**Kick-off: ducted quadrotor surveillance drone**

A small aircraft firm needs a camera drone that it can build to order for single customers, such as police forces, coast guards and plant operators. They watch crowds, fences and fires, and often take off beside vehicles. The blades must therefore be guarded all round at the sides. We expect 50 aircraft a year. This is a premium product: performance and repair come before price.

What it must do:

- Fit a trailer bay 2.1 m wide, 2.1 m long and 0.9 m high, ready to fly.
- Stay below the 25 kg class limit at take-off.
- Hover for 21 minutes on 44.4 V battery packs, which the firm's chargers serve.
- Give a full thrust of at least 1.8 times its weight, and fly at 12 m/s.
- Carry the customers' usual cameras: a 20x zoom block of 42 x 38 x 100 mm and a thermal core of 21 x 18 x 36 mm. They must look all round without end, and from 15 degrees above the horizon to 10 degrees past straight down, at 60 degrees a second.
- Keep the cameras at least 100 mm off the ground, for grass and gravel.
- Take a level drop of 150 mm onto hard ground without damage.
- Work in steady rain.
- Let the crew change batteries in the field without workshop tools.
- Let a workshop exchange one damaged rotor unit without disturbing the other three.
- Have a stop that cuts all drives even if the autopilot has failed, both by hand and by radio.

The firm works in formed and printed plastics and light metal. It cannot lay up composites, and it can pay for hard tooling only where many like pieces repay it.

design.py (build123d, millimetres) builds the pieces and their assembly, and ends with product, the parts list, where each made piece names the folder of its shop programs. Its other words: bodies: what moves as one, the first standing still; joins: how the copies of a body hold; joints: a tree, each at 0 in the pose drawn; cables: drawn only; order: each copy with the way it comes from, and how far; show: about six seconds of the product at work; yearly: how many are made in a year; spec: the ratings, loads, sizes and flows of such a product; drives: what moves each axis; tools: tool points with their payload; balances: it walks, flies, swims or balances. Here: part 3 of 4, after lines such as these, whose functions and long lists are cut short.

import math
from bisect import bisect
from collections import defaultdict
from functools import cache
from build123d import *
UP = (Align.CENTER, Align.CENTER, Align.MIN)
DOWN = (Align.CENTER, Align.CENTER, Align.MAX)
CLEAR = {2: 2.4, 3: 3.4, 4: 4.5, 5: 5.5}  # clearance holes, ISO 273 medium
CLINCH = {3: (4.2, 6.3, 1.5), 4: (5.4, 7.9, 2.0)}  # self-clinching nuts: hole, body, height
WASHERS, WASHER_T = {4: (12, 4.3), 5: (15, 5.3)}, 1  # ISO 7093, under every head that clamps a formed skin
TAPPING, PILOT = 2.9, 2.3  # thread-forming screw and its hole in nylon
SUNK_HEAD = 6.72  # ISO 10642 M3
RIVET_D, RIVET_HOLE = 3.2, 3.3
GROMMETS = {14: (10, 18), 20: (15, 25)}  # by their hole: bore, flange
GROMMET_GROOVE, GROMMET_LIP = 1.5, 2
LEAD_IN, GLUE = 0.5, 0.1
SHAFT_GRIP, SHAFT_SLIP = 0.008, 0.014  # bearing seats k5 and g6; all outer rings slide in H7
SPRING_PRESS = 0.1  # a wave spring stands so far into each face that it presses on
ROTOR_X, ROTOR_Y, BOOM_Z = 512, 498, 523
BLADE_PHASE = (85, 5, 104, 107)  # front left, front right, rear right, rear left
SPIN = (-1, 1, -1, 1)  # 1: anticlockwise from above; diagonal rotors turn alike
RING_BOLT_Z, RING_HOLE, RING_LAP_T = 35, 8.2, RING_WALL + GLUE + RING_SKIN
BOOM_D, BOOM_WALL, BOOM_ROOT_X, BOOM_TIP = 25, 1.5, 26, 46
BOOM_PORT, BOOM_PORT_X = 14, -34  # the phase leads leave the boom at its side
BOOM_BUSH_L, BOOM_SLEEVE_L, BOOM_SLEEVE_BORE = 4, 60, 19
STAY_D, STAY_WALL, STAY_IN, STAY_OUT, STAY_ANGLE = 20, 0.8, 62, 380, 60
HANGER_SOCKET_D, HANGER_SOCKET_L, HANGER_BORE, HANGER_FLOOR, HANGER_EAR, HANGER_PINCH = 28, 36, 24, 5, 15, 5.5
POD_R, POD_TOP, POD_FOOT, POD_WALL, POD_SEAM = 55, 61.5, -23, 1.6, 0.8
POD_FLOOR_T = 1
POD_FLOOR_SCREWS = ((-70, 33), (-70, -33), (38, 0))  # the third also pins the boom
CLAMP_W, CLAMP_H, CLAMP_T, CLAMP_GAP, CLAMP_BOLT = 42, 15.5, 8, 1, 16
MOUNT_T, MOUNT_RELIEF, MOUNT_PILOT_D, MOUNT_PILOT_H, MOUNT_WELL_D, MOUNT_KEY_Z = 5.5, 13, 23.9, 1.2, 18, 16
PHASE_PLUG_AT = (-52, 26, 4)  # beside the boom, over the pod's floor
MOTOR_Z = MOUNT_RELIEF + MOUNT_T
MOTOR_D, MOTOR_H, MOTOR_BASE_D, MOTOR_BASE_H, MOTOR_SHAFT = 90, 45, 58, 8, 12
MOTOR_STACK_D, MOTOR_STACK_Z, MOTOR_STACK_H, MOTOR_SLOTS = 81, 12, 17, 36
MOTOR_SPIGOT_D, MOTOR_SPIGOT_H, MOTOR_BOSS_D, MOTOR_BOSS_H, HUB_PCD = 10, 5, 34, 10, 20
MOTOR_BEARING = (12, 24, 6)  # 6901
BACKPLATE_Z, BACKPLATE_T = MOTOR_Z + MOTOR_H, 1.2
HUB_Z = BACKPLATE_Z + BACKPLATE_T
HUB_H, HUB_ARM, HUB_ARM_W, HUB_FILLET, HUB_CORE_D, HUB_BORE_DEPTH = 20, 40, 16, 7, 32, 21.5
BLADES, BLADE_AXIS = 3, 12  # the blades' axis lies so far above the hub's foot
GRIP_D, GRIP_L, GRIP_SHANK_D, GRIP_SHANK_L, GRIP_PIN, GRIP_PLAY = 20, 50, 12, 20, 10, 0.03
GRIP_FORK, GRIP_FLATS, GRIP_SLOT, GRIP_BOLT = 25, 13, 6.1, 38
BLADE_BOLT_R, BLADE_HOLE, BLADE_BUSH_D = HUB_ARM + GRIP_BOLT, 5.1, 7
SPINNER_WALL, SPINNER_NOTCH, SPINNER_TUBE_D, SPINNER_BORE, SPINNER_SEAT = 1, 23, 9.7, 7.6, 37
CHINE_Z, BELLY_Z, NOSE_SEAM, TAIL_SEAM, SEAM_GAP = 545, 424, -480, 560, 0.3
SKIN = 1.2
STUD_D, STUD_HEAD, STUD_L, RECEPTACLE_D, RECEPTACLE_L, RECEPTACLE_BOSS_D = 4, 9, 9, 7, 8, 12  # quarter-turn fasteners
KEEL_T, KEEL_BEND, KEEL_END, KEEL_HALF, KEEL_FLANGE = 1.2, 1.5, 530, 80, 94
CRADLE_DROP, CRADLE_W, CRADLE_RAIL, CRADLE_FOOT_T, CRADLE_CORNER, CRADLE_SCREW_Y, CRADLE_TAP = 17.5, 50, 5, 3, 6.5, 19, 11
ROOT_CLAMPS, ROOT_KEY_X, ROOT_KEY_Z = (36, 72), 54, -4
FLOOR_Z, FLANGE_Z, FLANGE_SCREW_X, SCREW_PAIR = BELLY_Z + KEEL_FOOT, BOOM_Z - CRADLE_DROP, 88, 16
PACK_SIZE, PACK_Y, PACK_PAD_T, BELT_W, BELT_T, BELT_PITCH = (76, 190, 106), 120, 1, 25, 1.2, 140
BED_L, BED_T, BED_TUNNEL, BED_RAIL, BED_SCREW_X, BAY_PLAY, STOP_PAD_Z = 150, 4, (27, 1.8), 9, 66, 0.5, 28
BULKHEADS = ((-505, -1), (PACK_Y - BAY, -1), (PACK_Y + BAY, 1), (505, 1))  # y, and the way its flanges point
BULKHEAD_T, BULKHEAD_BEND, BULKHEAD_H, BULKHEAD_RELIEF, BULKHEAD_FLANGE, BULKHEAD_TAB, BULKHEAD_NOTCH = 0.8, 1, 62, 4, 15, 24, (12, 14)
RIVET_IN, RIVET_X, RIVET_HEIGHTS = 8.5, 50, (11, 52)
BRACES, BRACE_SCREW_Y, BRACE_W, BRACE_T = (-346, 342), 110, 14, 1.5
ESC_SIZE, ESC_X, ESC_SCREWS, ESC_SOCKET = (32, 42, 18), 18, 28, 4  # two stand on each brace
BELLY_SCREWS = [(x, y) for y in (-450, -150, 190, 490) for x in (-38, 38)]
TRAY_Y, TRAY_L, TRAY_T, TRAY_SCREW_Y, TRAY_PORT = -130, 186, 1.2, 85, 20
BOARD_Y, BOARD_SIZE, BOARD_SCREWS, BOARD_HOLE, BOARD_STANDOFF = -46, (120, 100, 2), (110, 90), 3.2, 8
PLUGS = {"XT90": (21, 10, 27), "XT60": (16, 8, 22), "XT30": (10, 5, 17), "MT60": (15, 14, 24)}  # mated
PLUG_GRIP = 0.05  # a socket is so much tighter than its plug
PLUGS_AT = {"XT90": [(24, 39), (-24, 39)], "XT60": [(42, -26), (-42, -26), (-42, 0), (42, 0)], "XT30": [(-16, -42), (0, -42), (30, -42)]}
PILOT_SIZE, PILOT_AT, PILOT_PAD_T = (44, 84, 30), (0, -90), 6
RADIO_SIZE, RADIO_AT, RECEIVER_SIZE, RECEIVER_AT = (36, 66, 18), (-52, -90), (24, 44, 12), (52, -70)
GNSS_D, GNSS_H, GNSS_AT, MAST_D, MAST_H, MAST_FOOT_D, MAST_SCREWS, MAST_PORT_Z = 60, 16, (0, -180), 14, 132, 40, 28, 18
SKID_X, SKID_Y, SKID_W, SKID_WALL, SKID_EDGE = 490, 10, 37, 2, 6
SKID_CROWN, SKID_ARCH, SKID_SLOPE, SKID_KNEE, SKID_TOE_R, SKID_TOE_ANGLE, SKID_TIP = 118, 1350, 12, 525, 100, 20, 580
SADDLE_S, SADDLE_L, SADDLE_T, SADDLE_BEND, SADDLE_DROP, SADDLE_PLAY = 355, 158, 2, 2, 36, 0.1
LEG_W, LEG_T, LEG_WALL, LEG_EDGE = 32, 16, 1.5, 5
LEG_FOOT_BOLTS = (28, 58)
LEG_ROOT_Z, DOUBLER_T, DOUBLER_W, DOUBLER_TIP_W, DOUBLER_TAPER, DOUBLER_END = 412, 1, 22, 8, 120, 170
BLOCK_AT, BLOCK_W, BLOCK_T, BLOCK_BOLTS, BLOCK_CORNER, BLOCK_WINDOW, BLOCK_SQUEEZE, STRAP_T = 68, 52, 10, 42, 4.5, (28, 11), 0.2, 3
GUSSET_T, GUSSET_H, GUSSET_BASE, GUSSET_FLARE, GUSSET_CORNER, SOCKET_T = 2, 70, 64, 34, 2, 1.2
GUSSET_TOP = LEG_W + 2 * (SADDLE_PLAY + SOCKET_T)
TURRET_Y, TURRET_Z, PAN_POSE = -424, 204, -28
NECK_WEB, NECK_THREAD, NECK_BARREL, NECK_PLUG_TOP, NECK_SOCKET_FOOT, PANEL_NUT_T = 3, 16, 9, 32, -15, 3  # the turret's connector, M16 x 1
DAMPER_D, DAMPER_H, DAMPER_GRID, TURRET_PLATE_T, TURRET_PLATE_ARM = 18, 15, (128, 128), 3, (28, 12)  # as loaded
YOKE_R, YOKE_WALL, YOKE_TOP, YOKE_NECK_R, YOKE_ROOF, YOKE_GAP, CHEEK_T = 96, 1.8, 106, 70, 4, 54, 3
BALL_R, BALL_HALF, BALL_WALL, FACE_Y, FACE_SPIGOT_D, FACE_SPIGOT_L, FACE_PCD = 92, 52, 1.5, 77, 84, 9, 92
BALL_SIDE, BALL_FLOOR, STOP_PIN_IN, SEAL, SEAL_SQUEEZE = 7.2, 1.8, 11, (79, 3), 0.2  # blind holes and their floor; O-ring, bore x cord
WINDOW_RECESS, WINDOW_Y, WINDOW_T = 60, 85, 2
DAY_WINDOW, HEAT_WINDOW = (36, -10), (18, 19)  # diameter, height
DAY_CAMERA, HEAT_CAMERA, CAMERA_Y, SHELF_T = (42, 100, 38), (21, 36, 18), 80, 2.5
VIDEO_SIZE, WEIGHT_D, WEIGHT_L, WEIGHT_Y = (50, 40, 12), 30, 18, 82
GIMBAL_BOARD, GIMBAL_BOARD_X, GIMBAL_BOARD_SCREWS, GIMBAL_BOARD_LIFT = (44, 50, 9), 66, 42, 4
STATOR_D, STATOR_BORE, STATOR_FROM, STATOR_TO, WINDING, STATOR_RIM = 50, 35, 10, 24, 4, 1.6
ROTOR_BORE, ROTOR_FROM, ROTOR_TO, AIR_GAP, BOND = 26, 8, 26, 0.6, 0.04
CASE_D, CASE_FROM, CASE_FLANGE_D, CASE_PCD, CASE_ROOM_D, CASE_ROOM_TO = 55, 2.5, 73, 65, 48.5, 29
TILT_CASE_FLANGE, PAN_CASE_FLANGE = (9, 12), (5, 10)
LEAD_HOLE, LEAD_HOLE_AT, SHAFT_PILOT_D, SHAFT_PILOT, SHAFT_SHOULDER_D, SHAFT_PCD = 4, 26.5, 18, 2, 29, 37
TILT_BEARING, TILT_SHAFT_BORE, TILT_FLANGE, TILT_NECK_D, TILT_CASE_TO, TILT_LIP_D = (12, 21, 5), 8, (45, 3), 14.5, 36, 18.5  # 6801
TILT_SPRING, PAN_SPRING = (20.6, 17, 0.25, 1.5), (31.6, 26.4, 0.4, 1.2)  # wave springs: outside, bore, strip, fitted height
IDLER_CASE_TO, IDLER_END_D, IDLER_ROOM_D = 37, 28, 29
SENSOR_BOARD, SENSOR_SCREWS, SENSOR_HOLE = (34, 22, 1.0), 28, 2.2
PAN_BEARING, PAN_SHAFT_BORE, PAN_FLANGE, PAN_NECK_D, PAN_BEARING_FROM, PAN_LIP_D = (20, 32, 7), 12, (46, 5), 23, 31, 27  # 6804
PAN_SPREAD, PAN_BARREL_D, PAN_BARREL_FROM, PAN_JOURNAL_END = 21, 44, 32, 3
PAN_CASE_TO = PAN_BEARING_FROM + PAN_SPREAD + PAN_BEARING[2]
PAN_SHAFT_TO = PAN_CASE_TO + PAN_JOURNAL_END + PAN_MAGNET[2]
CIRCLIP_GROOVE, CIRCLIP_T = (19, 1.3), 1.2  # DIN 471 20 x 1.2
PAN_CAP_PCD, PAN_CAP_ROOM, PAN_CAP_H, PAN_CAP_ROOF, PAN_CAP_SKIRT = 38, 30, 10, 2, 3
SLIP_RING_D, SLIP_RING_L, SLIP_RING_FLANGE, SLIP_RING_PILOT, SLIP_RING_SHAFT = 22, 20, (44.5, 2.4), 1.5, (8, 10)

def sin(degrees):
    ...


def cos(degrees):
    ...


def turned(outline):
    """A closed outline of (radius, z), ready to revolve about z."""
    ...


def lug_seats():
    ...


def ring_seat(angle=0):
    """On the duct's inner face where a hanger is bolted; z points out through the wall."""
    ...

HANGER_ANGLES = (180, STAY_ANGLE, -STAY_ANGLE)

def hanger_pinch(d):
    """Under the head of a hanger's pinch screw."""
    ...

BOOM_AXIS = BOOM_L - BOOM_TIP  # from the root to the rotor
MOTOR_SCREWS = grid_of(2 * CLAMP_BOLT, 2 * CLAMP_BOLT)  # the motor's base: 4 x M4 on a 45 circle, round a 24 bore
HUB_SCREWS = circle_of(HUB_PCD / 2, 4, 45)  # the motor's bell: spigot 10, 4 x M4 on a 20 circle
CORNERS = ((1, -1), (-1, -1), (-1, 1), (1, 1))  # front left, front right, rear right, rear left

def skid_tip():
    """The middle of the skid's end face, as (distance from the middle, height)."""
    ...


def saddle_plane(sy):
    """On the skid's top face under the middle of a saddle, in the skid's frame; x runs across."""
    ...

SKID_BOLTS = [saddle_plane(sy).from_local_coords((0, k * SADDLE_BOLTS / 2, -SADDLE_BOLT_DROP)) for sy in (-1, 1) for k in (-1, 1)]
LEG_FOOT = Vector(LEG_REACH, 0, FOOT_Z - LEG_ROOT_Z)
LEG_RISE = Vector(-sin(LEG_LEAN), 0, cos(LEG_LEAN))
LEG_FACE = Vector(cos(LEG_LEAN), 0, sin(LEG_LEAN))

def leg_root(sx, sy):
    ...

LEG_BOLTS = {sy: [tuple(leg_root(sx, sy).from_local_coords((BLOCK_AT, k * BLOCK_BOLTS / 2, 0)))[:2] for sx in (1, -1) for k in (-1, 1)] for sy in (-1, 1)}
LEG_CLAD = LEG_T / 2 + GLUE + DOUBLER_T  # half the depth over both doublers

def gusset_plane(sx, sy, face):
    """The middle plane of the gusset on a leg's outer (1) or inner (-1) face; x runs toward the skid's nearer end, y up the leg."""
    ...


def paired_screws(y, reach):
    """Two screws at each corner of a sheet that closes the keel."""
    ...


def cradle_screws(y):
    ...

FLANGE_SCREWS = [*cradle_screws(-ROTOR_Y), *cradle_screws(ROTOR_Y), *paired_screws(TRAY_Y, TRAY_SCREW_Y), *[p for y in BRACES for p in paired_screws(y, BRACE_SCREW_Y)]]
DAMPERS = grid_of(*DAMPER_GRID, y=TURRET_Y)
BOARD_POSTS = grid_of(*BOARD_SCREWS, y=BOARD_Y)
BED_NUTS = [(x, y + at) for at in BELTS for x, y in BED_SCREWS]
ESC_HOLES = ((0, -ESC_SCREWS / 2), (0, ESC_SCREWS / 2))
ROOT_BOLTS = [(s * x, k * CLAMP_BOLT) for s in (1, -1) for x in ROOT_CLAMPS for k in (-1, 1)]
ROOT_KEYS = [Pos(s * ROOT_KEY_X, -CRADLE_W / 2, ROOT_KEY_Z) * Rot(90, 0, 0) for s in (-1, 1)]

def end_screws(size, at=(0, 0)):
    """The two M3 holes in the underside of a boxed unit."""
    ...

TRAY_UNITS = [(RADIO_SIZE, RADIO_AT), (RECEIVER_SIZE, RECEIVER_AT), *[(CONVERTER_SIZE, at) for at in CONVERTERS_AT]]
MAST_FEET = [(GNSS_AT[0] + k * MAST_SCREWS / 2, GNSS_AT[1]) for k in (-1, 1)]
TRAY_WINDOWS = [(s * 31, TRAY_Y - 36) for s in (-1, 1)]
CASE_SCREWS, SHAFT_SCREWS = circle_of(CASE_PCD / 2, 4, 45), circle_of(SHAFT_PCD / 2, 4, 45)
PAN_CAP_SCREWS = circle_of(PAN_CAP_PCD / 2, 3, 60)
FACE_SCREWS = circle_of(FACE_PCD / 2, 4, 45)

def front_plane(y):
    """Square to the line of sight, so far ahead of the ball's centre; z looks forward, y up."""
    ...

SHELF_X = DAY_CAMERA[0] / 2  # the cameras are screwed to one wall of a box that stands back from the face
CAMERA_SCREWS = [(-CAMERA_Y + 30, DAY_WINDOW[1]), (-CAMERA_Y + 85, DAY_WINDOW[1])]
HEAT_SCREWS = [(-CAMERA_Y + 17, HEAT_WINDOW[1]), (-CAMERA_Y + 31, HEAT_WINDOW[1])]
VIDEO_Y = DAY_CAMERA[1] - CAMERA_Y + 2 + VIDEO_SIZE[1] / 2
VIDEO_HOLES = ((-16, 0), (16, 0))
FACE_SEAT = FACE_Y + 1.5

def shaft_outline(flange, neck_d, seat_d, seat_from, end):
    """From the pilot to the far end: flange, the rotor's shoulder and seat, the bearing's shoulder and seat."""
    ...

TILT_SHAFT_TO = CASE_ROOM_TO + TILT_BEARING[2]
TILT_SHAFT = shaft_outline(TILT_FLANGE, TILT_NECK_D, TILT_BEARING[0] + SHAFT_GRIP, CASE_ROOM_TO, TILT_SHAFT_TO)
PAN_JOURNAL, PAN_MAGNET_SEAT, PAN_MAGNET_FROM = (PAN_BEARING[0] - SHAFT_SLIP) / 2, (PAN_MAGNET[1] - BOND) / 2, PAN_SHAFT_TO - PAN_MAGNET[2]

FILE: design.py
PAN_SHAFT = [*shaft_outline(PAN_FLANGE, PAN_NECK_D, PAN_BEARING[0] + SHAFT_GRIP, PAN_BEARING_FROM, PAN_BEARING_FROM + PAN_BEARING[2] + 1)[:-1],  # the upper bearing slides on by hand
             (PAN_JOURNAL, PAN_BEARING_FROM + PAN_BEARING[2] + 1), (PAN_JOURNAL, PAN_MAGNET_FROM - LEAD_IN), (PAN_JOURNAL - LEAD_IN, PAN_MAGNET_FROM),
             (PAN_MAGNET_SEAT, PAN_MAGNET_FROM), (PAN_MAGNET_SEAT, PAN_SHAFT_TO - LEAD_IN), (PAN_MAGNET_SEAT - LEAD_IN, PAN_SHAFT_TO)]


@cache
def make_tilt_shaft():
    with BuildPart() as shaft:
        revolve(turned([(TILT_SHAFT_BORE / 2, -SHAFT_PILOT), *TILT_SHAFT, (TILT_SHAFT_BORE / 2, TILT_SHAFT_TO)]), Axis.Z)
        with Locations(*SHAFT_SCREWS):
            Cylinder(CLEAR[3] / 2, TILT_FLANGE[1], align=UP, mode=Mode.SUBTRACT)
    return shaft.part


@cache
def make_pan_shaft():
    with BuildPart() as shaft:
        revolve(turned([(PAN_SHAFT_BORE / 2, -SHAFT_PILOT), *PAN_SHAFT, (PAN_SHAFT_BORE / 2, PAN_SHAFT_TO)]), Axis.Z)
        groove, width = CIRCLIP_GROOVE
        revolve(turned([(groove / 2, PAN_CASE_TO), (PAN_NECK_D, PAN_CASE_TO), (PAN_NECK_D, PAN_CASE_TO + width), (groove / 2, PAN_CASE_TO + width)]), Axis.Z, mode=Mode.SUBTRACT)
        with Locations(*SHAFT_SCREWS):
            Cylinder(1.5, PAN_FLANGE[1], align=UP, mode=Mode.SUBTRACT)
    return shaft.part


def case_outside(flange, *barrel):
    """From the mouth to the far end: pilot, flange and barrel."""
    r, (seat, top) = CASE_D / 2, flange
    return [(r - LEAD_IN, CASE_FROM), (r, CASE_FROM + LEAD_IN), (r, seat), (CASE_FLANGE_D / 2, seat), (CASE_FLANGE_D / 2, top), (BARREL_R, top), *barrel]


BARREL_R = CASE_D / 2 - LEAD_IN
TILT_CASE = case_outside(TILT_CASE_FLANGE, (BARREL_R, TILT_CASE_TO - 6), (SENSOR_BOARD[0] / 2, TILT_CASE_TO))
IDLER_CASE = case_outside(TILT_CASE_FLANGE, (IDLER_ROOM_D / 2 + 2.5, CASE_ROOM_TO + 1), (IDLER_END_D / 2, IDLER_CASE_TO))
PAN_CASE = case_outside(PAN_CASE_FLANGE, (BARREL_R, PAN_BARREL_FROM), (PAN_BARREL_D / 2, PAN_BARREL_FROM), (PAN_BARREL_D / 2, PAN_CASE_TO - LEAD_IN), (PAN_BARREL_D / 2 - LEAD_IN, PAN_CASE_TO))
LEAD_EXIT = Pos(CASE_D / 2, 0, LEAD_HOLE_AT) * Rot(0, 90, 0)


def bearing_seat(size, mouth, shoulder, lip_d):
    """From its lead-in to the lip that the outer ring, or its spring, bears on."""
    r = size[1] / 2
    return [(r + LEAD_IN, mouth), (r, mouth + math.copysign(LEAD_IN, shoulder - mouth)), (r, shoulder), (lip_d / 2, shoulder)]


CASE_MOUTH = [(STATOR_D / 2 + BOND + LEAD_IN, CASE_FROM), (STATOR_D / 2 + BOND, CASE_FROM + LEAD_IN), (STATOR_D / 2 + BOND, STATOR_TO), (CASE_ROOM_D / 2, STATOR_TO), (CASE_ROOM_D / 2, CASE_ROOM_TO)]
TILT_CASE_BORE = [*CASE_MOUTH, *bearing_seat(TILT_BEARING, CASE_ROOM_TO, TILT_SHAFT_TO, TILT_LIP_D), (TILT_LIP_D / 2, TILT_CASE_TO)]
IDLER_CASE_BORE = [*CASE_MOUTH[:2], (STATOR_D / 2 + BOND, TILT_CASE_FLANGE[1] - 1), (IDLER_ROOM_D / 2, CASE_ROOM_TO),
                   *bearing_seat(TILT_BEARING, CASE_ROOM_TO, TILT_SHAFT_TO + TILT_SPRING[3], TILT_LIP_D), (TILT_LIP_D / 2, IDLER_CASE_TO)]
PAN_SPRING_AT = PAN_BEARING_FROM + PAN_SPREAD - PAN_SPRING[3]
PAN_LOWER_SEAT = [*CASE_MOUTH, *bearing_seat(PAN_BEARING, CASE_ROOM_TO, PAN_BEARING_FROM + PAN_BEARING[2], PAN_LIP_D)]
PAN_UPPER_SEAT = bearing_seat(PAN_BEARING, PAN_CASE_TO, PAN_SPRING_AT, PAN_LIP_D)
SENSOR_POSTS = [(0, -SENSOR_SCREWS / 2), (0, SENSOR_SCREWS / 2)]
PAN_CAP_TAP = 8


@cache
def make_tilt_case():
    """Holds the tilt motor's stator, and the left bearing, which locates the ball."""
    with BuildPart() as case:
        revolve(turned(TILT_CASE + TILT_CASE_BORE[::-1]), Axis.Z)
        with Locations(*CASE_SCREWS):
            Cylinder(CLEAR[3] / 2, TILT_CASE_TO, align=UP, mode=Mode.SUBTRACT)
        with Locations(LEAD_EXIT):
            Cylinder(LEAD_HOLE / 2, 10, mode=Mode.SUBTRACT)
        with Locations((0, 0, CASE_ROOM_TO)):
            with Locations(*SENSOR_POSTS):
                Cylinder(1, TILT_CASE_TO, align=UP, mode=Mode.SUBTRACT)
    return case.part


@cache
def make_idler_case():
    """The right bearing floats in it, and a wave spring behind it takes up what the nylon parts stray."""
    with BuildPart() as case:
        revolve(turned(IDLER_CASE + IDLER_CASE_BORE[::-1]), Axis.Z)
        with Locations(*CASE_SCREWS):
            Cylinder(CLEAR[3] / 2, IDLER_CASE_TO, align=UP, mode=Mode.SUBTRACT)
    return case.part


@cache
def make_pan_case():
    """Its bearings stand back to back on both sides of a shoulder; a wave spring under the upper one preloads them."""
    with BuildPart() as case:
        revolve(turned(PAN_CASE + PAN_UPPER_SEAT + PAN_LOWER_SEAT[::-1]), Axis.Z)
        with Locations(*CASE_SCREWS):
            Cylinder(1.5, PAN_CASE_TO, align=UP, mode=Mode.SUBTRACT)
        with Locations(LEAD_EXIT):
            Cylinder(LEAD_HOLE / 2, 10, mode=Mode.SUBTRACT)
        with Locations(*[(x, y, PAN_CASE_TO) for x, y in PAN_CAP_SCREWS]):
            Cylinder(1.5, PAN_CAP_TAP, align=DOWN, mode=Mode.SUBTRACT)
            Cylinder(1.25, PAN_CAP_TAP + 3, align=DOWN, mode=Mode.SUBTRACT)
    return case.part


@cache
def make_pan_cap():
    """Its skirt centres it on the pan case; it carries the encoder's reader and the slip ring."""
    room, ring, pilot, bearing = PAN_CAP_ROOM / 2, SLIP_RING_D / 2 + GLUE, PAN_BARREL_D / 2 + GLUE, PAN_BEARING[1] / 2 + 0.3
    top, outside = PAN_CAP_H + PAN_CAP_ROOF, pilot + 1.6
    with BuildPart() as cap:
        revolve(turned([(bearing, 0), (pilot, 0), (pilot, LEAD_IN - PAN_CAP_SKIRT), (pilot + LEAD_IN, -PAN_CAP_SKIRT), (outside, -PAN_CAP_SKIRT), (outside, 1), (pilot, top),
                        (ring + LEAD_IN, top), (ring, top - LEAD_IN), (ring, PAN_CAP_H), (room, PAN_CAP_H), (room, 2), (bearing, 1)]), Axis.Z)
        with Locations(*PAN_CAP_SCREWS):
            Cylinder(CLEAR[3] / 2, top, align=UP, mode=Mode.SUBTRACT)
        with Locations((room, 0, PAN_CAP_H)):  # way for the encoder's lead
            Box(2 * (outside - room), 8, 6, align=DOWN, mode=Mode.SUBTRACT)
    return cap.part


@cache
def make_sensor_board():
    """The tilt encoder: a 14-bit angle sensor that faces the magnet in the shaft."""
    with BuildPart() as board:
        with BuildSketch():
            Rectangle(SENSOR_BOARD[1], SENSOR_BOARD[0])
            with Locations(*SENSOR_POSTS):
                Circle(SENSOR_HOLE / 2, mode=Mode.SUBTRACT)
        extrude(amount=SENSOR_BOARD[2])
    return board.part


# ---------------------------------------------------------------- bought parts

def headed(d, length, head):
    """A screw from the outline of its head; the shank points to -z."""
    with BuildPart(mode=Mode.PRIVATE) as screw:
        revolve(turned([(0, -length), (0.39 * d, -length), (d / 2, 0.12 * d - length), *head]), Axis.Z)
    return screw.part


def socket(screw, across, top, depth):
    with BuildPart(mode=Mode.PRIVATE) as keyed:
        add(screw)
        with BuildSketch(Plane.XY.offset(top)):
            RegularPolygon(across / 2, 6, major_radius=False)
        extrude(amount=-depth, mode=Mode.SUBTRACT)
    return keyed.part


@cache
def make_cap_screw(d, length):
    """ISO 4762"""
    r, key = {2: (1.9, 1.5), 3: (2.75, 2.5), 4: (3.5, 3), 5: (4.25, 4)}[d]
    return socket(headed(d, length, [(d / 2, 0), (r, 0), (r, 0.9 * d), (0.9 * r, d), (0, d)]), key, d, 0.55 * d)


@cache
def make_button_screw(d, length):
    """ISO 7380"""
    r, h, key = {3: (2.85, 1.65, 2), 4: (3.8, 2.2, 2.5)}[d]
    return socket(headed(d, length, [(d / 2, 0), (r, 0), (r, 0.15 * h), (0.9 * r, 0.4 * h), (0.45 * r, h), (0, h)]), key, h, 0.6 * h)


@cache
def make_sunk_screw(d, length):
    """ISO 10642"""
    return socket(headed(d, length, [(d / 2, (d - SUNK_HEAD) / 2), (SUNK_HEAD / 2, 0), (0, 0)]), 2, 0, 1.1)


@cache
def make_tapping_screw(length):
    with BuildPart() as screw:
        revolve(turned([(0, -length), (0.3, -length), (TAPPING / 2, 2.3 - length), (TAPPING / 2, 0), (2.75, 0), (2.75, 1.4), (1.8, 2.4), (0, 2.4)]), Axis.Z)
        with Locations((0, 0, 2.4)):
            Box(2.8, 0.7, 1.2, align=DOWN, mode=Mode.SUBTRACT)
            Box(0.7, 2.8, 1.2, align=DOWN, mode=Mode.SUBTRACT)
    return screw.part


@cache
def make_nut(domed):
    """DIN 1587 M4 with a dome, or ISO 7040 M5 with a nylon insert."""
    d, across, hexagon, height, edge, thread = (4, 7, 3.2, 8, 3.1, 5.5) if domed else (5, 8, 4.7, 6.2, 0.8, 6.2)
    with BuildPart() as nut:
        with BuildSketch():
            RegularPolygon(across / 2, 6, major_radius=False)
        extrude(amount=hexagon)
        Cylinder(across / 2 - 0.2, height, align=UP)
        fillet(nut.edges().group_by(Axis.Z)[-1], edge)
        Cylinder(d / 2, thread, align=UP, mode=Mode.SUBTRACT)
    return nut.part


@cache
def make_rivet():
    """A blind rivet as set, in one with the stub of its mandrel"""
    r, back = RIVET_D / 2, -KEEL_T - BULKHEAD_T
    with BuildPart() as rivet:
        revolve(turned([(0, 0.4), (1, 0.4), (1, 1.3), (2.15, 1.05), (3.35, 0.45), (3.35, 0), (r, 0), (r, back), (2.1, back - 0.3), (2.3, back - 1.3), (1.7, back - 3.2),
                        (1.2, back - 4.5), (0, back - 4.5)]), Axis.Z)
    return rivet.part


@cache
def make_grommet(hole):
    """In a sheet whose outer face is z = 0."""
    bore, flange = GROMMETS[hole]
    with BuildPart() as grommet:
        with Locations((0, 0, GROMMET_LIP / 2), (0, 0, -GROMMET_GROOVE - GROMMET_LIP / 2)):
            Cylinder(flange / 2, GROMMET_LIP)
        fillet(grommet.edges(), 0.4 * GROMMET_LIP)
        Cylinder(hole / 2, GROMMET_GROOVE, align=DOWN)
        Cylinder(bore / 2, flange, mode=Mode.SUBTRACT)
    return grommet.part


@cache
def make_boom_grommet():
    """As it sits in the wall of a boom that runs along x."""
    (bore, flange), r = GROMMETS[BOOM_PORT], BOOM_D / 2
    with BuildPart() as grommet:
        Cylinder(flange / 2, BOOM_D, align=UP)
        add(make_sleeve(2 * r, 2 * (r - GROMMET_GROOVE), -r, r).rotate(Axis.Y, 90), mode=Mode.SUBTRACT)
        Cylinder(BOOM_PORT / 2, BOOM_D, align=UP)
        add(make_sleeve(2 * (r + GROMMET_LIP), 2 * (r - GROMMET_GROOVE - GROMMET_LIP + 0.5), -r, r).rotate(Axis.Y, 90), mode=Mode.INTERSECT)
        Cylinder(bore / 2, BOOM_D, align=UP, mode=Mode.SUBTRACT)
    return grommet.part


@cache
def make_bush(tube, bore, flange, length, squeeze=0.2):
    """Guards a cable where it enters a tube, which squeezes the bush."""
    grip = tube / 2 + squeeze
    with BuildPart() as bush:
        revolve(turned([(bore / 2, 1.5), (flange / 2, 1.5), (flange / 2, 0), (grip, 0), (grip, 1 - length), (tube / 2 - 0.4, -length), (bore / 2, -length)]), Axis.Z)
    return bush.part


@cache
def make_sleeve(outer, bore, start, end):
    """Standoffs, inserts, pins, magnets and panes: a plain ring or disc along z."""
    with BuildPart() as sleeve:
        revolve(turned([(bore / 2, start), (outer / 2, start), (outer / 2, end), (bore / 2, end)]), Axis.Z)
    return sleeve.part


@cache
def make_dowel(d, length):
    """ISO 2338"""
    with BuildPart() as dowel:
        Cylinder(d / 2, length, align=UP)
        chamfer(dowel.edges().filter_by(GeomType.CIRCLE), d / 10)
    return dowel.part


@cache
def make_clinch_nut(d):
    hole, body, height = CLINCH[d]
    with BuildPart() as nut:
        revolve(turned([(d / 2, -0.9), (hole / 2, -0.9), (hole / 2, 0), (body / 2, 0), (body / 2, height), (d / 2, height)]), Axis.Z)
    return nut.part


@cache
def make_wave_spring(size):
    """Three waves, between z = 0 and its fitted height."""
    outside, bore, strip, fitted = size
    wave = (fitted - strip) / 2 + SPRING_PRESS
    inner, outer = (Edge.make_spline([(d / 2 * cos(a), d / 2 * sin(a), wave * (1 + cos(3 * a)) - SPRING_PRESS) for a in range(0, 360, 10)], periodic=True) for d in (bore, outside))
    with BuildPart() as spring:
        extrude(Face.make_surface_from_curves(inner, outer), strip, dir=(0, 0, 1))
    return spring.part


@cache
def make_stud():
    """A quarter-turn stud."""
    with BuildPart() as stud:
        add(headed(STUD_D, STUD_L, [(STUD_D / 2, 0), (STUD_HEAD / 2, 0), (STUD_HEAD / 2, 0.6), (STUD_D / 2, 1.8), (0, 1.8)]))
        with Locations((0, 0, 0.6)):
            Box(STUD_HEAD, 1.6, 2, align=UP, mode=Mode.SUBTRACT)
    return stud.part


@cache
def make_slip_ring():
    """Its flange stands on z = 0."""
    with BuildPart() as body:
        Cylinder(SLIP_RING_FLANGE[0] / 2, SLIP_RING_FLANGE[1], align=UP)
        with Locations((0, 0, -SLIP_RING_PILOT)):
            Cylinder(SLIP_RING_D / 2, SLIP_RING_PILOT + SLIP_RING_L, align=UP)
        with Locations(*PAN_CAP_SCREWS):
            Cylinder(CLEAR[3] / 2, SLIP_RING_FLANGE[1], align=UP, mode=Mode.SUBTRACT)
    return body.part


@cache
def make_turret_socket():
    """In a panel whose upper face is z = 0."""
    r = NECK_THREAD / 2
    with BuildPart() as inlet:
        revolve(turned([(0, NECK_SOCKET_FOOT), (r - 1.5, NECK_SOCKET_FOOT), (r - 1.5, -NECK_WEB - 2), (r + 1.5, -NECK_WEB - 2), (r + 1.5, -NECK_WEB), (r, -NECK_WEB), (r, NECK_BARREL), (0, NECK_BARREL)]), Axis.Z)
    return inlet.part


@cache
def make_turret_plug():
    r, ring = NECK_THREAD / 2, PANEL_NUT_T + 1.5
    with BuildPart() as plug:
        revolve(turned([(r, ring), (r + 1.2, ring), (r + 1.2, ring + 9), (r - 0.5, ring + 9), (r - 0.5, NECK_PLUG_TOP - 8), (r - 2.5, NECK_PLUG_TOP), (0, NECK_PLUG_TOP), (0, NECK_BARREL), (r, NECK_BARREL)]), Axis.Z)
    return plug.part


def make_bearing_ring(size, outer):
    bore, outside, width = size
    split = bore + 0.32 * (outside - bore)
    return make_sleeve(outside, split + 0.4, 0, width) if outer else make_sleeve(split, bore, 0, width)


@cache
def make_circlip():
    with BuildPart() as clip:
        with BuildSketch():
            with Locations((-0.6, 0)):
                Circle(CIRCLIP_GROOVE[0] / 2 + 2)
            with Locations((11.5, 2.8), (11.5, -2.8)):
                Circle(2)
                Circle(1, mode=Mode.SUBTRACT)
            Circle(CIRCLIP_GROOVE[0] / 2, mode=Mode.SUBTRACT)
            Rectangle(20, 1.8, align=(Align.MIN, Align.CENTER), mode=Mode.SUBTRACT)
        extrude(amount=CIRCLIP_T)
    return clip.part


@cache
def make_seal():
    with BuildPart() as seal:
        Torus((SEAL[0] + SEAL[1]) / 2, SEAL[1] / 2)
    return seal.part


@cache
def make_tube_plug():
    bore = STAY_D / 2 - STAY_WALL + 0.2  # the tube squeezes it
    with BuildPart() as plug:
        revolve(turned([(0, 3), (STAY_D / 2 - 1, 3), (STAY_D / 2, 2), (STAY_D / 2, 0), (bore, 0), (bore, -10), (bore - 0.8, -11), (bore - 1.5, -11), (bore - 1.5, 0), (0, 0)]), Axis.Z)
    return plug.part


@cache
def make_damper():
    with BuildPart() as damper:
        Cylinder(DAMPER_D / 2, DAMPER_H, align=UP)
        with Locations((0, 0, 0), (0, 0, DAMPER_H)):
            Cylinder(2, 9, mode=Mode.SUBTRACT)
    return damper.part


MOTOR_BEARINGS_Z = (2, MOTOR_STACK_Z + MOTOR_STACK_H - MOTOR_BEARING[2] + 2)

@cache
def make_motor_stator():
    """The outrunner's base, bearing tube and slotted stack."""
    with BuildPart() as stator:
        Cylinder(MOTOR_BASE_D / 2, MOTOR_BASE_H, align=UP)
        Cylinder(MOTOR_BEARING[1] / 2 + 3, MOTOR_BEARINGS_Z[1] + MOTOR_BEARING[2], align=UP)
        with BuildSketch(Plane.XY.offset(MOTOR_STACK_Z)):
            Circle(MOTOR_STACK_D / 2)
            with PolarLocations(MOTOR_STACK_D / 2, MOTOR_SLOTS):
                Rectangle(16, 3, mode=Mode.SUBTRACT)
            with PolarLocations(22, 6):
                Circle(6.5, mode=Mode.SUBTRACT)
        extrude(amount=MOTOR_STACK_H)
        Cylinder(MOTOR_BEARING[1] / 2 - 2, MOTOR_H, align=UP, mode=Mode.SUBTRACT)
        with Locations((0, 0, 0), (0, 0, MOTOR_BEARINGS_Z[1])):
            Cylinder(MOTOR_BEARING[1] / 2, MOTOR_BEARINGS_Z[0] + MOTOR_BEARING[2], align=UP, mode=Mode.SUBTRACT)
        with Locations(*MOTOR_SCREWS):
            Cylinder(2, MOTOR_BASE_H, align=UP, mode=Mode.SUBTRACT)
    return stator.part


@cache
def make_motor_windings():
    outer, inner, top = MOTOR_STACK_D / 2 - 1.5, MOTOR_STACK_D / 2 - 9, MOTOR_STACK_Z + MOTOR_STACK_H
    with BuildPart() as windings:
        for z, way in ((MOTOR_STACK_Z, -1), (top, 1)):
            revolve(turned([(inner, z), (outer, z), (outer - 1, z + 3 * way), (inner + 1, z + 3 * way)]), Axis.Z)
        with Locations((0, 0, MOTOR_STACK_Z)):
            with PolarLocations(inner + 4.4, MOTOR_SLOTS // 3):
                Box(6, 2.8, MOTOR_STACK_H, align=UP)
    return windings.part


@cache
def make_motor_bell():
    """Magnet ring, spoked top, propeller boss and shaft."""
    r, bore, deck = MOTOR_D / 2, MOTOR_STACK_D / 2 + 0.5, MOTOR_H - MOTOR_BOSS_H
    shaft, spigot = MOTOR_SHAFT / 2 - 0.01, MOTOR_SPIGOT_D / 2 - 0.01
    with BuildPart() as bell:
        revolve(turned([(0, 0.5), (shaft + 1.5, 0.5), (shaft + 1.5, 2), (shaft, 2), (shaft, deck - 4), (shaft + 1.5, deck - 4), (shaft + 1.5, deck - 2.5), (bore, deck - 2.5), (bore, MOTOR_STACK_Z - 2), (r, MOTOR_STACK_Z - 2),
                        (r, deck - 2), (r - 2, deck), (MOTOR_BOSS_D / 2, deck), (MOTOR_BOSS_D / 2, MOTOR_H), (spigot, MOTOR_H), (spigot, MOTOR_H + MOTOR_SPIGOT_H), (0, MOTOR_H + MOTOR_SPIGOT_H)]), Axis.Z)
        with Locations((0, 0, deck)):
            with PolarLocations(29, 7):
                Cylinder(9, 8, mode=Mode.SUBTRACT)
        with Locations(*[(x, y, MOTOR_H) for x, y in HUB_SCREWS], (0, 0, MOTOR_H + MOTOR_SPIGOT_H)):
            Cylinder(2, MOTOR_BOSS_H, align=DOWN, mode=Mode.SUBTRACT)
    return bell.part


@cache
def make_gimbal_stack():
    with BuildPart() as stack:
        with BuildSketch(Plane.XY.offset(STATOR_FROM)):
            Circle(STATOR_D / 2)
            Circle(STATOR_BORE / 2, mode=Mode.SUBTRACT)
            with PolarLocations(STATOR_BORE / 2, 18):
                Rectangle(2.4, 1.2, mode=Mode.SUBTRACT)
        extrude(amount=STATOR_TO - STATOR_FROM)
    return stack.part


@cache
def make_gimbal_windings():
    outer, inner = STATOR_D / 2 - STATOR_RIM, STATOR_BORE / 2 + 1.3
    with BuildPart() as windings:
        for z, way in ((STATOR_FROM, -WINDING), (STATOR_TO, WINDING)):
            revolve(turned([(inner, z), (outer, z), (outer, z + 0.7 * way), (outer - 1.2, z + way), (inner + 1.2, z + way), (inner, z + 0.7 * way)]), Axis.Z)
    return windings.part


@cache
def make_gimbal_rotor():
    with BuildPart() as rotor:
        with BuildSketch(Plane.XY.offset(ROTOR_FROM)):
            Circle(STATOR_BORE / 2 - AIR_GAP)
            Circle(ROTOR_BORE / 2, mode=Mode.SUBTRACT)
            with PolarLocations(STATOR_BORE / 2 - AIR_GAP, 20):
                Rectangle(4.3, 0.5, mode=Mode.SUBTRACT)
        extrude(amount=ROTOR_TO - ROTOR_FROM)
    return rotor.part


UNIT_THREAD = 5  # depth of the M3 holes in boxed units


@cache
def make_unit(size, holes=(), fins=0):
    """A boxed unit that stands on z = 0, with tapped holes in its underside."""
    with BuildPart() as unit:
        with BuildSketch():
            RectangleRounded(size[0], size[1], min(size) / 7)
        extrude(amount=size[2])
        chamfer(unit.edges().group_by(Axis.Z)[-1], min(size) / 16)
        if fins:
            with Locations((0, 0, size[2])):
                with GridLocations(1, size[1] / (fins + 2), 1, fins):
                    Box(size[0], size[1] / (fins + 2) / 2, 6, mode=Mode.SUBTRACT)
        if holes:
            with Locations(*holes):
                Cylinder(1.5, UNIT_THREAD, align=UP, mode=Mode.SUBTRACT)
    return unit.part


DAY_HOLES = tuple((0, y + CAMERA_Y - DAY_CAMERA[1] / 2) for y, _ in CAMERA_SCREWS)
HEAT_HOLES = tuple((0, y + CAMERA_Y - HEAT_CAMERA[1] / 2) for y, _ in HEAT_SCREWS)


ESC_OUTLET = Pos(0, ESC_SIZE[1] / 2 - ESC_SOCKET, ESC_SIZE[2] / 2 - 1) * Rot(-90, 0, 0)


@cache
def make_controller():
    """Its socket for the three phases faces +y."""
    with BuildPart() as controller:
        add(make_unit(ESC_SIZE, ESC_HOLES, 6))
        add(ESC_OUTLET * make_plug("MT60", PLUG_GRIP), mode=Mode.SUBTRACT)
    return controller.part


@cache
def make_camera(size, holes, lens):
    """Lies on its side on z = 0 and looks along -y."""
    wide, long, high = size
    with BuildPart() as camera:
        with Locations((0, 4, 0)):
            Box(high, long - 8, wide, align=UP)
        with Locations(Plane((0, -long / 2, wide / 2), z_dir=(0, -1, 0))):
            Cylinder(lens / 2, 8, align=DOWN)
            Cylinder(lens / 2 - 2, 1.5, align=DOWN, mode=Mode.SUBTRACT)
        with Locations(*holes):
            Cylinder(1.5, UNIT_THREAD, align=UP, mode=Mode.SUBTRACT)
    return camera.part


@cache
def make_radio():
    with BuildPart() as radio:
        add(make_unit(RADIO_SIZE, tuple(end_screws(RADIO_SIZE)), 8))
        with Locations(*[(-8, y, RADIO_SIZE[2] - 4) for _, y in end_screws(RADIO_SIZE)]):  # two stub aerials
            Cylinder(4, 75, align=UP)
    return radio.part


@cache
def make_gnss():
    with BuildPart() as puck:
        Cylinder(GNSS_D / 2, GNSS_H, align=UP)
        fillet(puck.edges().group_by(Axis.Z)[-1], GNSS_H / 2)
    return puck.part


@cache
def make_gimbal_board():
    with BuildPart() as board:
        Box(GIMBAL_BOARD[0], GIMBAL_BOARD[1], 1.6, align=UP)
        Box(GIMBAL_BOARD[0] - 8, GIMBAL_BOARD_SCREWS - 12, GIMBAL_BOARD[2], align=UP)
        with GridLocations(1, GIMBAL_BOARD_SCREWS, 1, 2):
            Cylinder(1.6, 1.6, align=UP, mode=Mode.SUBTRACT)
    return board.part


@cache
def make_switch():
    """Panel face at z = 0, its barrel of M12 x 0.75 below."""
    with BuildPart() as switch:
        revolve(turned([(0, 1.8), (4.5, 1.8), (4.5, 1.5), (6.2, 1.5), (7, 0.7), (7, 0), (6, 0), (6, -12), (5, -12), (5, -18), (0, -18)]), Axis.Z)
        with Locations((-2.5, 0, -18), (2.5, 0, -18)):
            Box(0.5, 2.2, 5, align=DOWN)
    return switch.part


@cache
def make_panel_nut(thread, across):
    with BuildPart() as nut:
        with BuildSketch():
            RegularPolygon(across / 2, 6, major_radius=False)
            Circle(thread / 2, mode=Mode.SUBTRACT)
        extrude(amount=PANEL_NUT_T)
    return nut.part


PACK_Z = FLOOR_Z + BED_T + PACK_PAD_T


@cache
def make_belt():
    """A strap round both packs and through the tunnel of their bed."""
    low, top = FLOOR_Z + BED_TUNNEL[1], PACK_Z + PACK_SIZE[2]
    with BuildPart() as belt:
        with BuildSketch(Plane.XZ):
            half = [(BED_L / 2, low), (PACK_SIZE[0], low + 1), (PACK_SIZE[0], top - 4), (PACK_SIZE[0] - 4, top)]
            loop = Polygon(*half, *[(-x, z) for x, z in half[::-1]], align=None)
            offset(amount=BELT_T)
            add(loop, mode=Mode.SUBTRACT)
        extrude(amount=BELT_W / 2, both=True)
    return belt.part


@cache
def make_plug(kind, under=0):
    wide, thick, long = PLUGS[kind]
    with BuildPart() as plug:
        Box(wide - under, thick - under, long, align=UP)
        chamfer(plug.edges().filter_by(Axis.Z).group_by(Axis.X)[0], thick / 3)  # the key, at the minus pin
    return plug.part


# ---------------------------------------------------------------- places, joins and order of assembly

PLACES, BODIES, JOINS = defaultdict(list), defaultdict(list), []
FLIP = Rot(180, 0, 0)


def xyz(v):
    return [round(c, 4) for c in Vector(v)]


def spot(place, *point):
    return (place * Pos(*point)).position


def heading(place, way):
    return spot(place, *way) - place.position


def put(name, place, body="airframe"):
    """One more copy of a piece; gives the copy's name."""
    PLACES[name].append(place.location if isinstance(place, Plane) else place)
    BODIES[body].append(f"{name}-{len(PLACES[name])}")
    return BODIES[body][-1]


def step(copies, way=(0, 0, 1), travel=60):
    return {"put": [copies] if isinstance(copies, str) else list(copies), "from": xyz(way), "travel": travel}


def group(name, steps_aside, way=(0, 0, 1), travel=100, **how):
    return [{"group": name, "steps": steps_aside}, {"put": [f"@{name}"], **(how or {"from": xyz(way), "travel": travel})}]


def drive(name, places, body="airframe", travel=50, join=None):
    """Screws, nuts and the like, which come in along their own z; join: (copy, how) if they are pressed or bonded."""
    ways = defaultdict(list)
    for place in places:
        copy = put(name, place, body)
        ways[tuple(xyz(heading(PLACES[name][-1], (0, 0, 1))))].append(copy)
        if join:
            JOINS.append([copy, *join])
    return [step(copies, way, travel) for way, copies in ways.items()]


def over(points, z, place=Location(), turn=Location()):
    return [place * Pos(x, y, z) * turn for x, y in points]


def washered(name, d, seats, travel=50):
    """Screws with a large washer each; the seats lie on the work."""
    return [*drive(f"Washer M{d}", seats, travel=travel), *drive(name, [seat * Pos(0, 0, WASHER_T) for seat in seats], travel=travel)]


def clamp_half(place, upper):
    return put("Tube clamp", place * Plane(origin=(0, 0, 0), x_dir=(0, 1 if upper else -1, 0), z_dir=(1, 0, 0)).location)


ROTOR_NAMES = ("front left rotor", "front right rotor", "rear right rotor", "rear left rotor")
NACELLES = [Pos(sx * ROTOR_X, sy * ROTOR_Y, BOOM_Z) * Rot(0, 0, 0 if sx > 0 else 180) for sx, sy in CORNERS]

PHASE_PLUG = Plane(PHASE_PLUG_AT, x_dir=(0, 1, 0), z_dir=(-1, 0, 0)).location


def nacelle(k):
    """Boom, pod, motor and duct, built aside."""
    at, rotor, out = NACELLES[k], ROTOR_NAMES[k], Vector(CORNERS[k][0], 0, 0)
    root = at * Pos(-BOOM_AXIS, 0, 0)
    pod, boom, sleeve, mount = put("Pod", at), put("Boom", root), put("Boom sleeve", root * Pos(BOOM_BUSH_L, 0, 0)), put("Motor mount", at)
    lower = [clamp_half(at * Pos(x, 0, 0), False) for x in (-CLAMP_BOLT, CLAMP_BOLT)]
    JOINS.extend([[boom, pod, "glue"], [sleeve, boom, "glue"], *[[half, boom, "clamp"] for half in (mount, *lower)]])
    order = [{"put": [pod]}, *group(f"boom {k + 1}", [{"put": [boom]}, step(sleeve, -out, 80)], -out, 210),
             {"put": [put("Boom grommet", at * Pos(BOOM_PORT_X, 0, 0) * Rot(-90, 0, 0))], "path": [xyz(heading(at, (0, 8, 0))), [0, 0, -60]]},
             step(mount, travel=80), *drive("Button screw M3x5", [at * Pos(0, 0, MOUNT_KEY_Z)], travel=70)]
    motor = at * Pos(0, 0, MOTOR_Z)
    spun = Pos(at.position) * Rot(0, 0, BLADE_PHASE[k])
    order += [step([put("Motor stator", motor), put("Motor windings", motor), *[put("Motor bearing", motor * Pos(0, 0, z)) for z in MOTOR_BEARINGS_Z],
                    put("Motor bell", spun * Pos(0, 0, MOTOR_Z), rotor)], travel=80),
              step(lower, (0, 0, -1)), *drive("Cap screw M4x40", over(MOTOR_SCREWS, -CLAMP_H, at, FLIP), travel=70),
              {"put": [put("Plug MT60", at * PHASE_PLUG)], "path": [xyz(out * 13), [0, 0, -60]]},
              step(put("Pod floor", at * Pos(0, 0, POD_FOOT - POD_FLOOR_T)), (0, 0, -1)),
              *drive("Tapping screw 2.9x9.5", over(POD_FLOOR_SCREWS[:2], POD_FOOT - POD_FLOOR_T, at, FLIP)),
              *drive("Tapping screw 2.9x16", over(POD_FLOOR_SCREWS[2:], POD_FOOT - POD_FLOOR_T, at, FLIP))]

    ring, skin = put("Duct ring", at), put("Duct skin", at)
    JOINS.append([skin, ring, "glue"])
    duct, hangers = [{"put": [ring]}, step(skin, (0, 0, -1), 110)], []
    for angle in HANGER_ANGLES:
        arm, seat = at * Rot(0, 0, angle), at * ring_seat(angle)
        hangers.append(put("Boom hanger" if angle == 180 else "Stay hanger", arm))
        duct += [step(hangers[-1], heading(seat, (0, 0, -1))), *drive("Ring button", [seat * Pos(0, 0, RING_LAP_T)], travel=30),
                 *washered("Cap screw M5x12", 5, [seat * Pos(0, 0, -HANGER_FLOOR) * FLIP])]
    order += group(f"duct {k + 1}", duct, path=[xyz(out * -170), [0, 0, 200]])
    JOINS.append([hangers[0], boom, "clamp"])
    order += drive("Tapping screw 2.9x13", [at * Rot(0, 0, 180) * hanger_pinch(BOOM_D)], travel=25)
    for angle, fitting in zip(HANGER_ANGLES[1:], hangers[1:]):
        arm = at * Rot(0, 0, angle)
        stay = put("Stay", arm * Pos(STAY_IN, 0, 0))
        JOINS.extend([[stay, pod, "glue"], [fitting, stay, "clamp"]])
        order += [step(stay, heading(arm, (1, 0, 0)), 350), *drive("Tapping screw 2.9x13", [arm * hanger_pinch(STAY_D)], travel=25),
                  *drive("Stay plug", [arm * Pos(STAY_OUT, 0, 0) * Rot(0, 90, 0)], join=(stay, "press"))]
    return order + drive("Boom bush", [root * Rot(0, -90, 0)], join=(boom, "press"))


def rotor_head(k):
    """Four screws carry the torque; the one in the middle holds only the spinner, which its peg keys to the backplate.
    Blades are weighed and matched to 0.1 g, and each head is balanced on a mandrel by trim screws in its backplate."""
    rotor, spun = ROTOR_NAMES[k], Pos(NACELLES[k].position) * Rot(0, 0, BLADE_PHASE[k])
    hub = put("Rotor hub", spun * Pos(0, 0, HUB_Z), rotor)
    head = [{"put": [hub]}]
    for n in range(BLADES):
        arm = spun * Rot(0, 0, 360 * n / BLADES) * Pos(0, 0, HUB_Z + BLADE_AXIS)
        out = heading(arm, (1, 0, 0))
        wing = put("Anticlockwise blade" if SPIN[k] > 0 else "Clockwise blade", arm, rotor)
        bush = drive("Blade bush", [arm * Pos(BLADE_BOLT_R, 0, 0)], rotor, join=(wing, "press"))
        head += [step(put("Blade grip", arm * Pos(HUB_ARM, 0, 0), rotor), out), *drive("Pitch pin", [arm * Pos(HUB_ARM - GRIP_PIN, 0, -BLADE_AXIS)], rotor, join=(hub, "press")),
                 *group(f"blade {k + 1} {n + 1}", [{"put": [wing]}, *bush], out, 60),
                 *drive("Cap screw M5x20", [arm * Pos(BLADE_BOLT_R, 0, GRIP_FLATS / 2)], rotor), *drive("Lock nut M5", [arm * Pos(BLADE_BOLT_R, 0, -GRIP_FLATS / 2) * FLIP], rotor)]
    return [step(put("Spinner backplate", spun * Pos(0, 0, BACKPLATE_Z), rotor)), *group(f"rotor head {k + 1}", head),
            *drive("Cap screw M4x30", over(HUB_SCREWS, HUB_Z + HUB_H, spun), rotor), step(put("Spinner", spun * Pos(0, 0, HUB_Z), rotor), travel=100),
            *drive("Cap screw M4x40", [spun * Pos(0, 0, HUB_Z + SPINNER_SEAT)], rotor, 140)]


def cradle_place(sy):
    """Its key screws face the keel's nearer end."""
    return Pos(0, sy * ROTOR_Y, BOOM_Z) * Rot(0, 0, 90 + 90 * sy)


def keel_frame():
    keel, under = put("Keel", Location()), FLOOR_Z - KEEL_T
    order = [{"put": [keel]}, *drive("Clinch nut M3", over(FLANGE_SCREWS, FLANGE_Z - KEEL_T, turn=FLIP), travel=80, join=(keel, "press")),
             *drive("Clinch nut M3", over(BED_NUTS, under, turn=FLIP), join=(keel, "press")),
             *drive("Clinch nut M4", over(LEG_BOLTS[-1] + LEG_BOLTS[1], FLOOR_Z), travel=80, join=(keel, "press")),
             *drive("Standoff M4x16", over(BELLY_SCREWS, FLOOR_Z, turn=FLIP), join=(keel, "press")),
             *drive("Standoff M3x8", over(BOARD_POSTS, under), travel=80, join=(keel, "press"))]
    for y, way in BULKHEADS:
        at = Pos(0, y, FLOOR_Z) * Rot(0, 0, 90 + 90 * way)
        order += [step(put("Bulkhead", at), travel=80), *drive("Blind rivet", over([(-RIVET_X, -RIVET_IN), (RIVET_X, -RIVET_IN)], -KEEL_T, at, FLIP)
                                                               + [at * Pos(s * KEEL_HALF, -RIVET_IN, z) * Rot(0, 90 * s, 0) for s in (-1, 1) for z in RIVET_HEIGHTS])]
    order += [*drive("Damper", over(DAMPERS, FLOOR_Z), travel=90), *drive("Button screw M4x5", over(DAMPERS, under, turn=FLIP)),
              step(put("Turret plate", Pos(0, TURRET_Y, FLOOR_Z + DAMPER_H)), travel=90), *drive("Button screw M4x6", over(DAMPERS, FLOOR_Z + DAMPER_H + TURRET_PLATE_T), travel=70)]
    board = put("Power board", BOARD)
    plugs = [s for kind, places in PLUGS_AT.items() for s in drive(f"Plug {kind}", over(places, BOARD_SIZE[2], BOARD), join=(board, "solder"))]
    order += [*group("power board", [{"put": [board]}, *plugs]), *drive("Button screw M3x8", over(BOARD_POSTS, BOARD.position.Z + BOARD_SIZE[2]), travel=80)]
    for sy in (-1, 1):
        order += [step(put("Boom cradle", cradle_place(sy))), *drive("Button screw M3x8", over(cradle_screws(sy * ROTOR_Y), FLANGE_Z + CRADLE_FOOT_T))]
    return order


def receptacle(seat, boss):
    """It is bonded into its boss with epoxy."""
    return drive("Stud receptacle", [seat.offset(-SKIN - 0.5)], join=(boss, "glue"))


def belly():
    shell, lugs = put("Belly", Location()), []
    for turn, seat in zip((0, 180), lug_seats()):
        lug = put("Cover lug", Rot(0, 0, turn))
        JOINS.append([lug, shell, "glue"])
        lugs += group(f"cover lug {turn}", [{"put": [lug]}, *receptacle(seat, lug)], travel=60)
    return [*group("belly", [{"put": [shell]}, *lugs], (0, 0, -1), 160), *washered("Button screw M4x8", 4, over(BELLY_SCREWS, BELLY_Z - SKIN, turn=FLIP))]


def landing_gear():
    order = []
    for sy in (-1, 1):
        at = Pos(leg_root(1, sy).origin) * Rot(0, 0, 90 - 90 * sy)
        leg, upper, lower = put("Leg", at), put("Leg doubler", at * Pos(0, 0, LEG_CLAD - DOUBLER_T)), put("Leg doubler", at * Pos(0, 0, -LEG_CLAD))
        seats = [leg_root(sx, sy).location * Pos(BLOCK_AT, 0, 0) for sx in (1, -1)]
        blocks, straps = [put("Leg block", seat * Plane.YZ.location) for seat in seats], [put("Leg strap", seat * Pos(0, 0, -LEG_CLAD - STRAP_T)) for seat in seats]
        JOINS.extend([doubler, leg, "glue"] for doubler in (upper, lower))
        order += [*group(f"leg {sy}", [{"put": [leg]}, step(upper), step(lower, (0, 0, -1)), step(blocks)], (0, 0, -1)), step(straps, (0, 0, -1)),
                  *drive("Button screw M4x45", over(LEG_BOLTS[sy], LEG_ROOT_Z - LEG_CLAD - STRAP_T, turn=FLIP), travel=60)]
    for sx in (1, -1):
        at, out = Pos(sx * SKID_X, SKID_Y, 0), Vector(sx, 0, 0)
        for sy in (-1, 1):
            root, saddle = leg_root(sx, sy).location, put("Saddle", at * saddle_plane(sy).location)
            plates = [put(name, gusset_plane(sx, sy, face)) for name, face in (("Outer gusset", 1), ("Inner gusset", -1))]
            ends = [root * Pos(0, s * (GUSSET_TOP - SOCKET_T) / 2, 0) * Plane(LEG_FOOT, x_dir=LEG_FACE, z_dir=(0, -1, 0)).location for s in (-1, 1)]
            strips = [put("Socket plate", end) for end in ends]
            JOINS.extend([plate, other, "weld"] for plate in plates for other in (saddle, *strips))  # TIG fillets along the outside
            order += drive("Leg sleeve", [root * Plane(LEG_FOOT + LEG_RISE * v, z_dir=LEG_FACE).location for v in LEG_FOOT_BOLTS])
            order += group(f"bracket {sx} {sy}", [{"put": [saddle]}, step(plates), step(strips, heading(root, LEG_RISE), 80)], heading(root, -LEG_RISE))
            for name, face in (("Button screw M4x25", 1), ("Dome nut M4", -1)):
                order += drive(name, [root * Plane(LEG_FOOT + LEG_RISE * v + LEG_FACE * (face * (LEG_T / 2 + GUSSET_T)), z_dir=LEG_FACE * face).location for v in LEG_FOOT_BOLTS])
        skid, (s, z) = put("Skid", at), skid_tip()
        ends = [at * Plane((0, sy * s, z), x_dir=(1, 0, 0), z_dir=(0, sy * cos(SKID_TOE_ANGLE), sin(SKID_TOE_ANGLE))).location for sy in (-1, 1)]
        sleeves = drive("Skid sleeve", [at * Plane(p, z_dir=out).location for p in SKID_BOLTS])
        order += group(f"skid {sx}", [{"put": [skid]}, *sleeves, *drive("Skid bumper", ends, join=(skid, "glue"))], (0, 0, -1), 150)
        for name, way in (("Button screw M4x45", out), ("Dome nut M4", -out)):
            order += drive(name, [at * Plane(p + way * (SKID_W / 2 + SADDLE_PLAY + SADDLE_T), z_dir=way).location for p in SKID_BOLTS], travel=60)
    return order


def booms():
    """The caps' screws are tightened to 1.5 N m."""
    order = []
    for sy, pair in ((-1, (0, 1)), (1, (2, 3))):
        at, caps = cradle_place(sy), []
        for k in pair:
            order += group(f"nacelle {k + 1}", nacelle(k), (CORNERS[k][0], 0, 0), 300)
            caps += [clamp_half(Pos(CORNERS[k][0] * x, sy * ROTOR_Y, BOOM_Z), True) for x in ROOT_CLAMPS]
            JOINS.extend([part, f"Boom-{k + 1}", "clamp"] for part in (f"Boom cradle-{k // 2 + 1}", *caps[-2:]))
        order += [*drive("Button screw M3x16", [at * key for key in ROOT_KEYS]), step(caps, travel=130), *drive("Cap screw M4x25", over(ROOT_BOLTS, CLAMP_H, at), travel=150)]
    return order


def avionics():
    top = FLANGE_Z + TRAY_T
    tray = put("Avionics tray", Pos(0, TRAY_Y, FLANGE_Z))
    order = [{"put": [tray]}]
    for name, (size, at) in zip(("Radio", "Receiver", "Converter 5 V", "Converter 5 V", "Converter 12 V"), TRAY_UNITS):
        order += [step(put(name, Pos(*at, top))), *drive("Button screw M3x5", over(end_screws(size, at), FLANGE_Z, turn=FLIP))]
    order += drive("Tray grommet", over(TRAY_WINDOWS, top))
    pads = [put("Autopilot pad", Pos(x, y, top)) for x, y in end_screws((0, PILOT_SIZE[1] - 6), PILOT_AT)]
    pilot, mast, gnss = put("Autopilot", Pos(*PILOT_AT, top + PILOT_PAD_T)), put("Aerial mast", Pos(*GNSS_AT, top)), put("Satellite aerial", Pos(*GNSS_AT, top + MAST_H))
    JOINS.extend([[pad, other, "glue"] for pad in pads for other in (tray, pilot)] + [[gnss, mast, "glue"]])
    order += [step(pads), step(pilot), step(mast), *drive("Tapping screw 2.9x9.5", over(MAST_FEET, FLANGE_Z, turn=FLIP)), step(gnss)]
    return [*group("avionics", order, travel=160), *drive("Button screw M3x5", over(paired_screws(TRAY_Y, TRAY_SCREW_Y), top), travel=170)]


def controller_place(k):
    sx, sy = CORNERS[k]
    return Pos(sx * ESC_X, BRACES[sy > 0], FLANGE_Z + BRACE_T) * Rot(0, 0, 90 - 90 * sy)


def braces():
    """A nacelle's only lead ends in the plug at its controller, in plain reach under the cover."""
    order = []
    for y, pair in zip(BRACES, ((0, 1), (2, 3))):
        built, plugs = [{"put": [put("Keel brace", Pos(0, y, FLANGE_Z))]}], []
        for at in map(controller_place, pair):
            controller = put("Motor controller", at)
            built += [step(controller), *drive("Button screw M3x5", over(ESC_HOLES, -BRACE_T, at, FLIP))]
            plugs += drive("Plug MT60", [at * ESC_OUTLET], travel=20, join=(controller, "press"))
        order += [*group(f"brace {y}", built), *drive("Button screw M3x5", over(paired_screws(y, BRACE_SCREW_Y), FLANGE_Z + BRACE_T), travel=60), *plugs]
    return order


BOARD = Pos(0, BOARD_Y, FLOOR_Z - KEEL_T + BOARD_STANDOFF)
DRUM = Pos(0, TURRET_Y, TURRET_Z)
YOKE = DRUM * Rot(0, 0, PAN_POSE)
PAN_AXIS = Pos(0, 0, YOKE_TOP)


def ball():
    """The open shell, with the weight that balances the cameras."""
    shell, rear = put("Ball", YOKE, "ball"), YOKE * front_plane(-WEIGHT_Y).location
    return [{"put": [shell]}, *drive("Insert M4x6", [rear], "ball", 200, (shell, "press")), *drive("Balance weight", [rear], "ball", 200),
            *drive("Cap screw M4x25", [rear * Pos(0, 0, WEIGHT_L)], "ball", 200)]


def camera_head():
    """Plugged to the cable that hangs out of the ball, and then pushed in."""
    ahead, left = heading(YOKE, (0, -1, 0)), heading(YOKE, (1, 0, 0))

    def on_shelf(x, y, z):
        return YOKE * Plane((x, y, z), x_dir=(0, 0, 1), z_dir=(-1, 0, 0)).location

    face = put("Face plate", YOKE, "ball")
    head = [{"put": [face]}, step(put("Day camera", on_shelf(SHELF_X, DAY_CAMERA[1] / 2 - CAMERA_Y, DAY_WINDOW[1]), "ball"), -ahead, 160),
            step(put("Thermal camera", on_shelf(HEAT_CAMERA[0] / 2, HEAT_CAMERA[1] / 2 - CAMERA_Y, HEAT_WINDOW[1]), "ball"), -ahead, 160),
            step(put("Video encoder", on_shelf(SHELF_X, VIDEO_Y, 0), "ball"), -left)]
    wall = SHELF_X + SHELF_T
    head += drive("Button screw M3x6", [on_shelf(wall, y, z) * FLIP for y, z in CAMERA_SCREWS + [(VIDEO_Y, x) for x, _ in VIDEO_HOLES]], "ball")
    head += drive("Button screw M3x16", [on_shelf(wall, y, z) * FLIP for y, z in HEAT_SCREWS], "ball")
    for name, (_, z) in (("Day window", DAY_WINDOW), ("Thermal window", HEAT_WINDOW)):
        head += drive(name, [YOKE * front_plane(WINDOW_Y - WINDOW_T).location * Pos(0, z)], "ball", join=(face, "glue"))
    head.append({"put": [put("Ball seal", YOKE * front_plane(FACE_Y - FACE_SPIGOT_L / 2).location, "ball")], "in_place": "opened"})
    return [*group("camera head", head, ahead, 170), *drive("Tapping screw 2.9x9.5", over(FACE_SCREWS, 0, YOKE * front_plane(FACE_SEAT).location), "ball")]


def bearing(size, place, shaft, outer_body, inner_body):
    """Its outer ring slides in the case; its inner ring is pressed on the shaft, if one is named."""
    rings = [put(f"{size} bearing outer", place, outer_body), put(f"{size} bearing inner", place, inner_body)]
    if shaft:
        JOINS.append([rings[1], shaft, "press"])
    return step(rings, heading(place, (0, 0, 1)))


def stator(place, case, body):
    parts = [put("Gimbal stator", place, body), put("Gimbal windings", place, body)]
    JOINS.append([parts[0], case, "glue"])
    return step(parts, heading(place, (0, 0, -1)))


def yoke():
    """The lower bearing is pressed on at the bench, while the shaft stands on its flange."""
    axis = YOKE * PAN_AXIS
    fork, shaft = put("Yoke", YOKE, "yoke"), put("Pan shaft", axis, "yoke")
    built = [{"put": [shaft]}, *drive("Gimbal rotor", [axis], "yoke", 70, (shaft, "glue")), bearing("Pan", axis * Pos(0, 0, PAN_BEARING_FROM), shaft, "airframe", "yoke")]
    return [{"put": [fork]}, *group("pan shaft", built), *drive("Button screw M3x8", over(SHAFT_SCREWS, YOKE_TOP - YOKE_ROOF, YOKE, FLIP), "yoke", 220)]
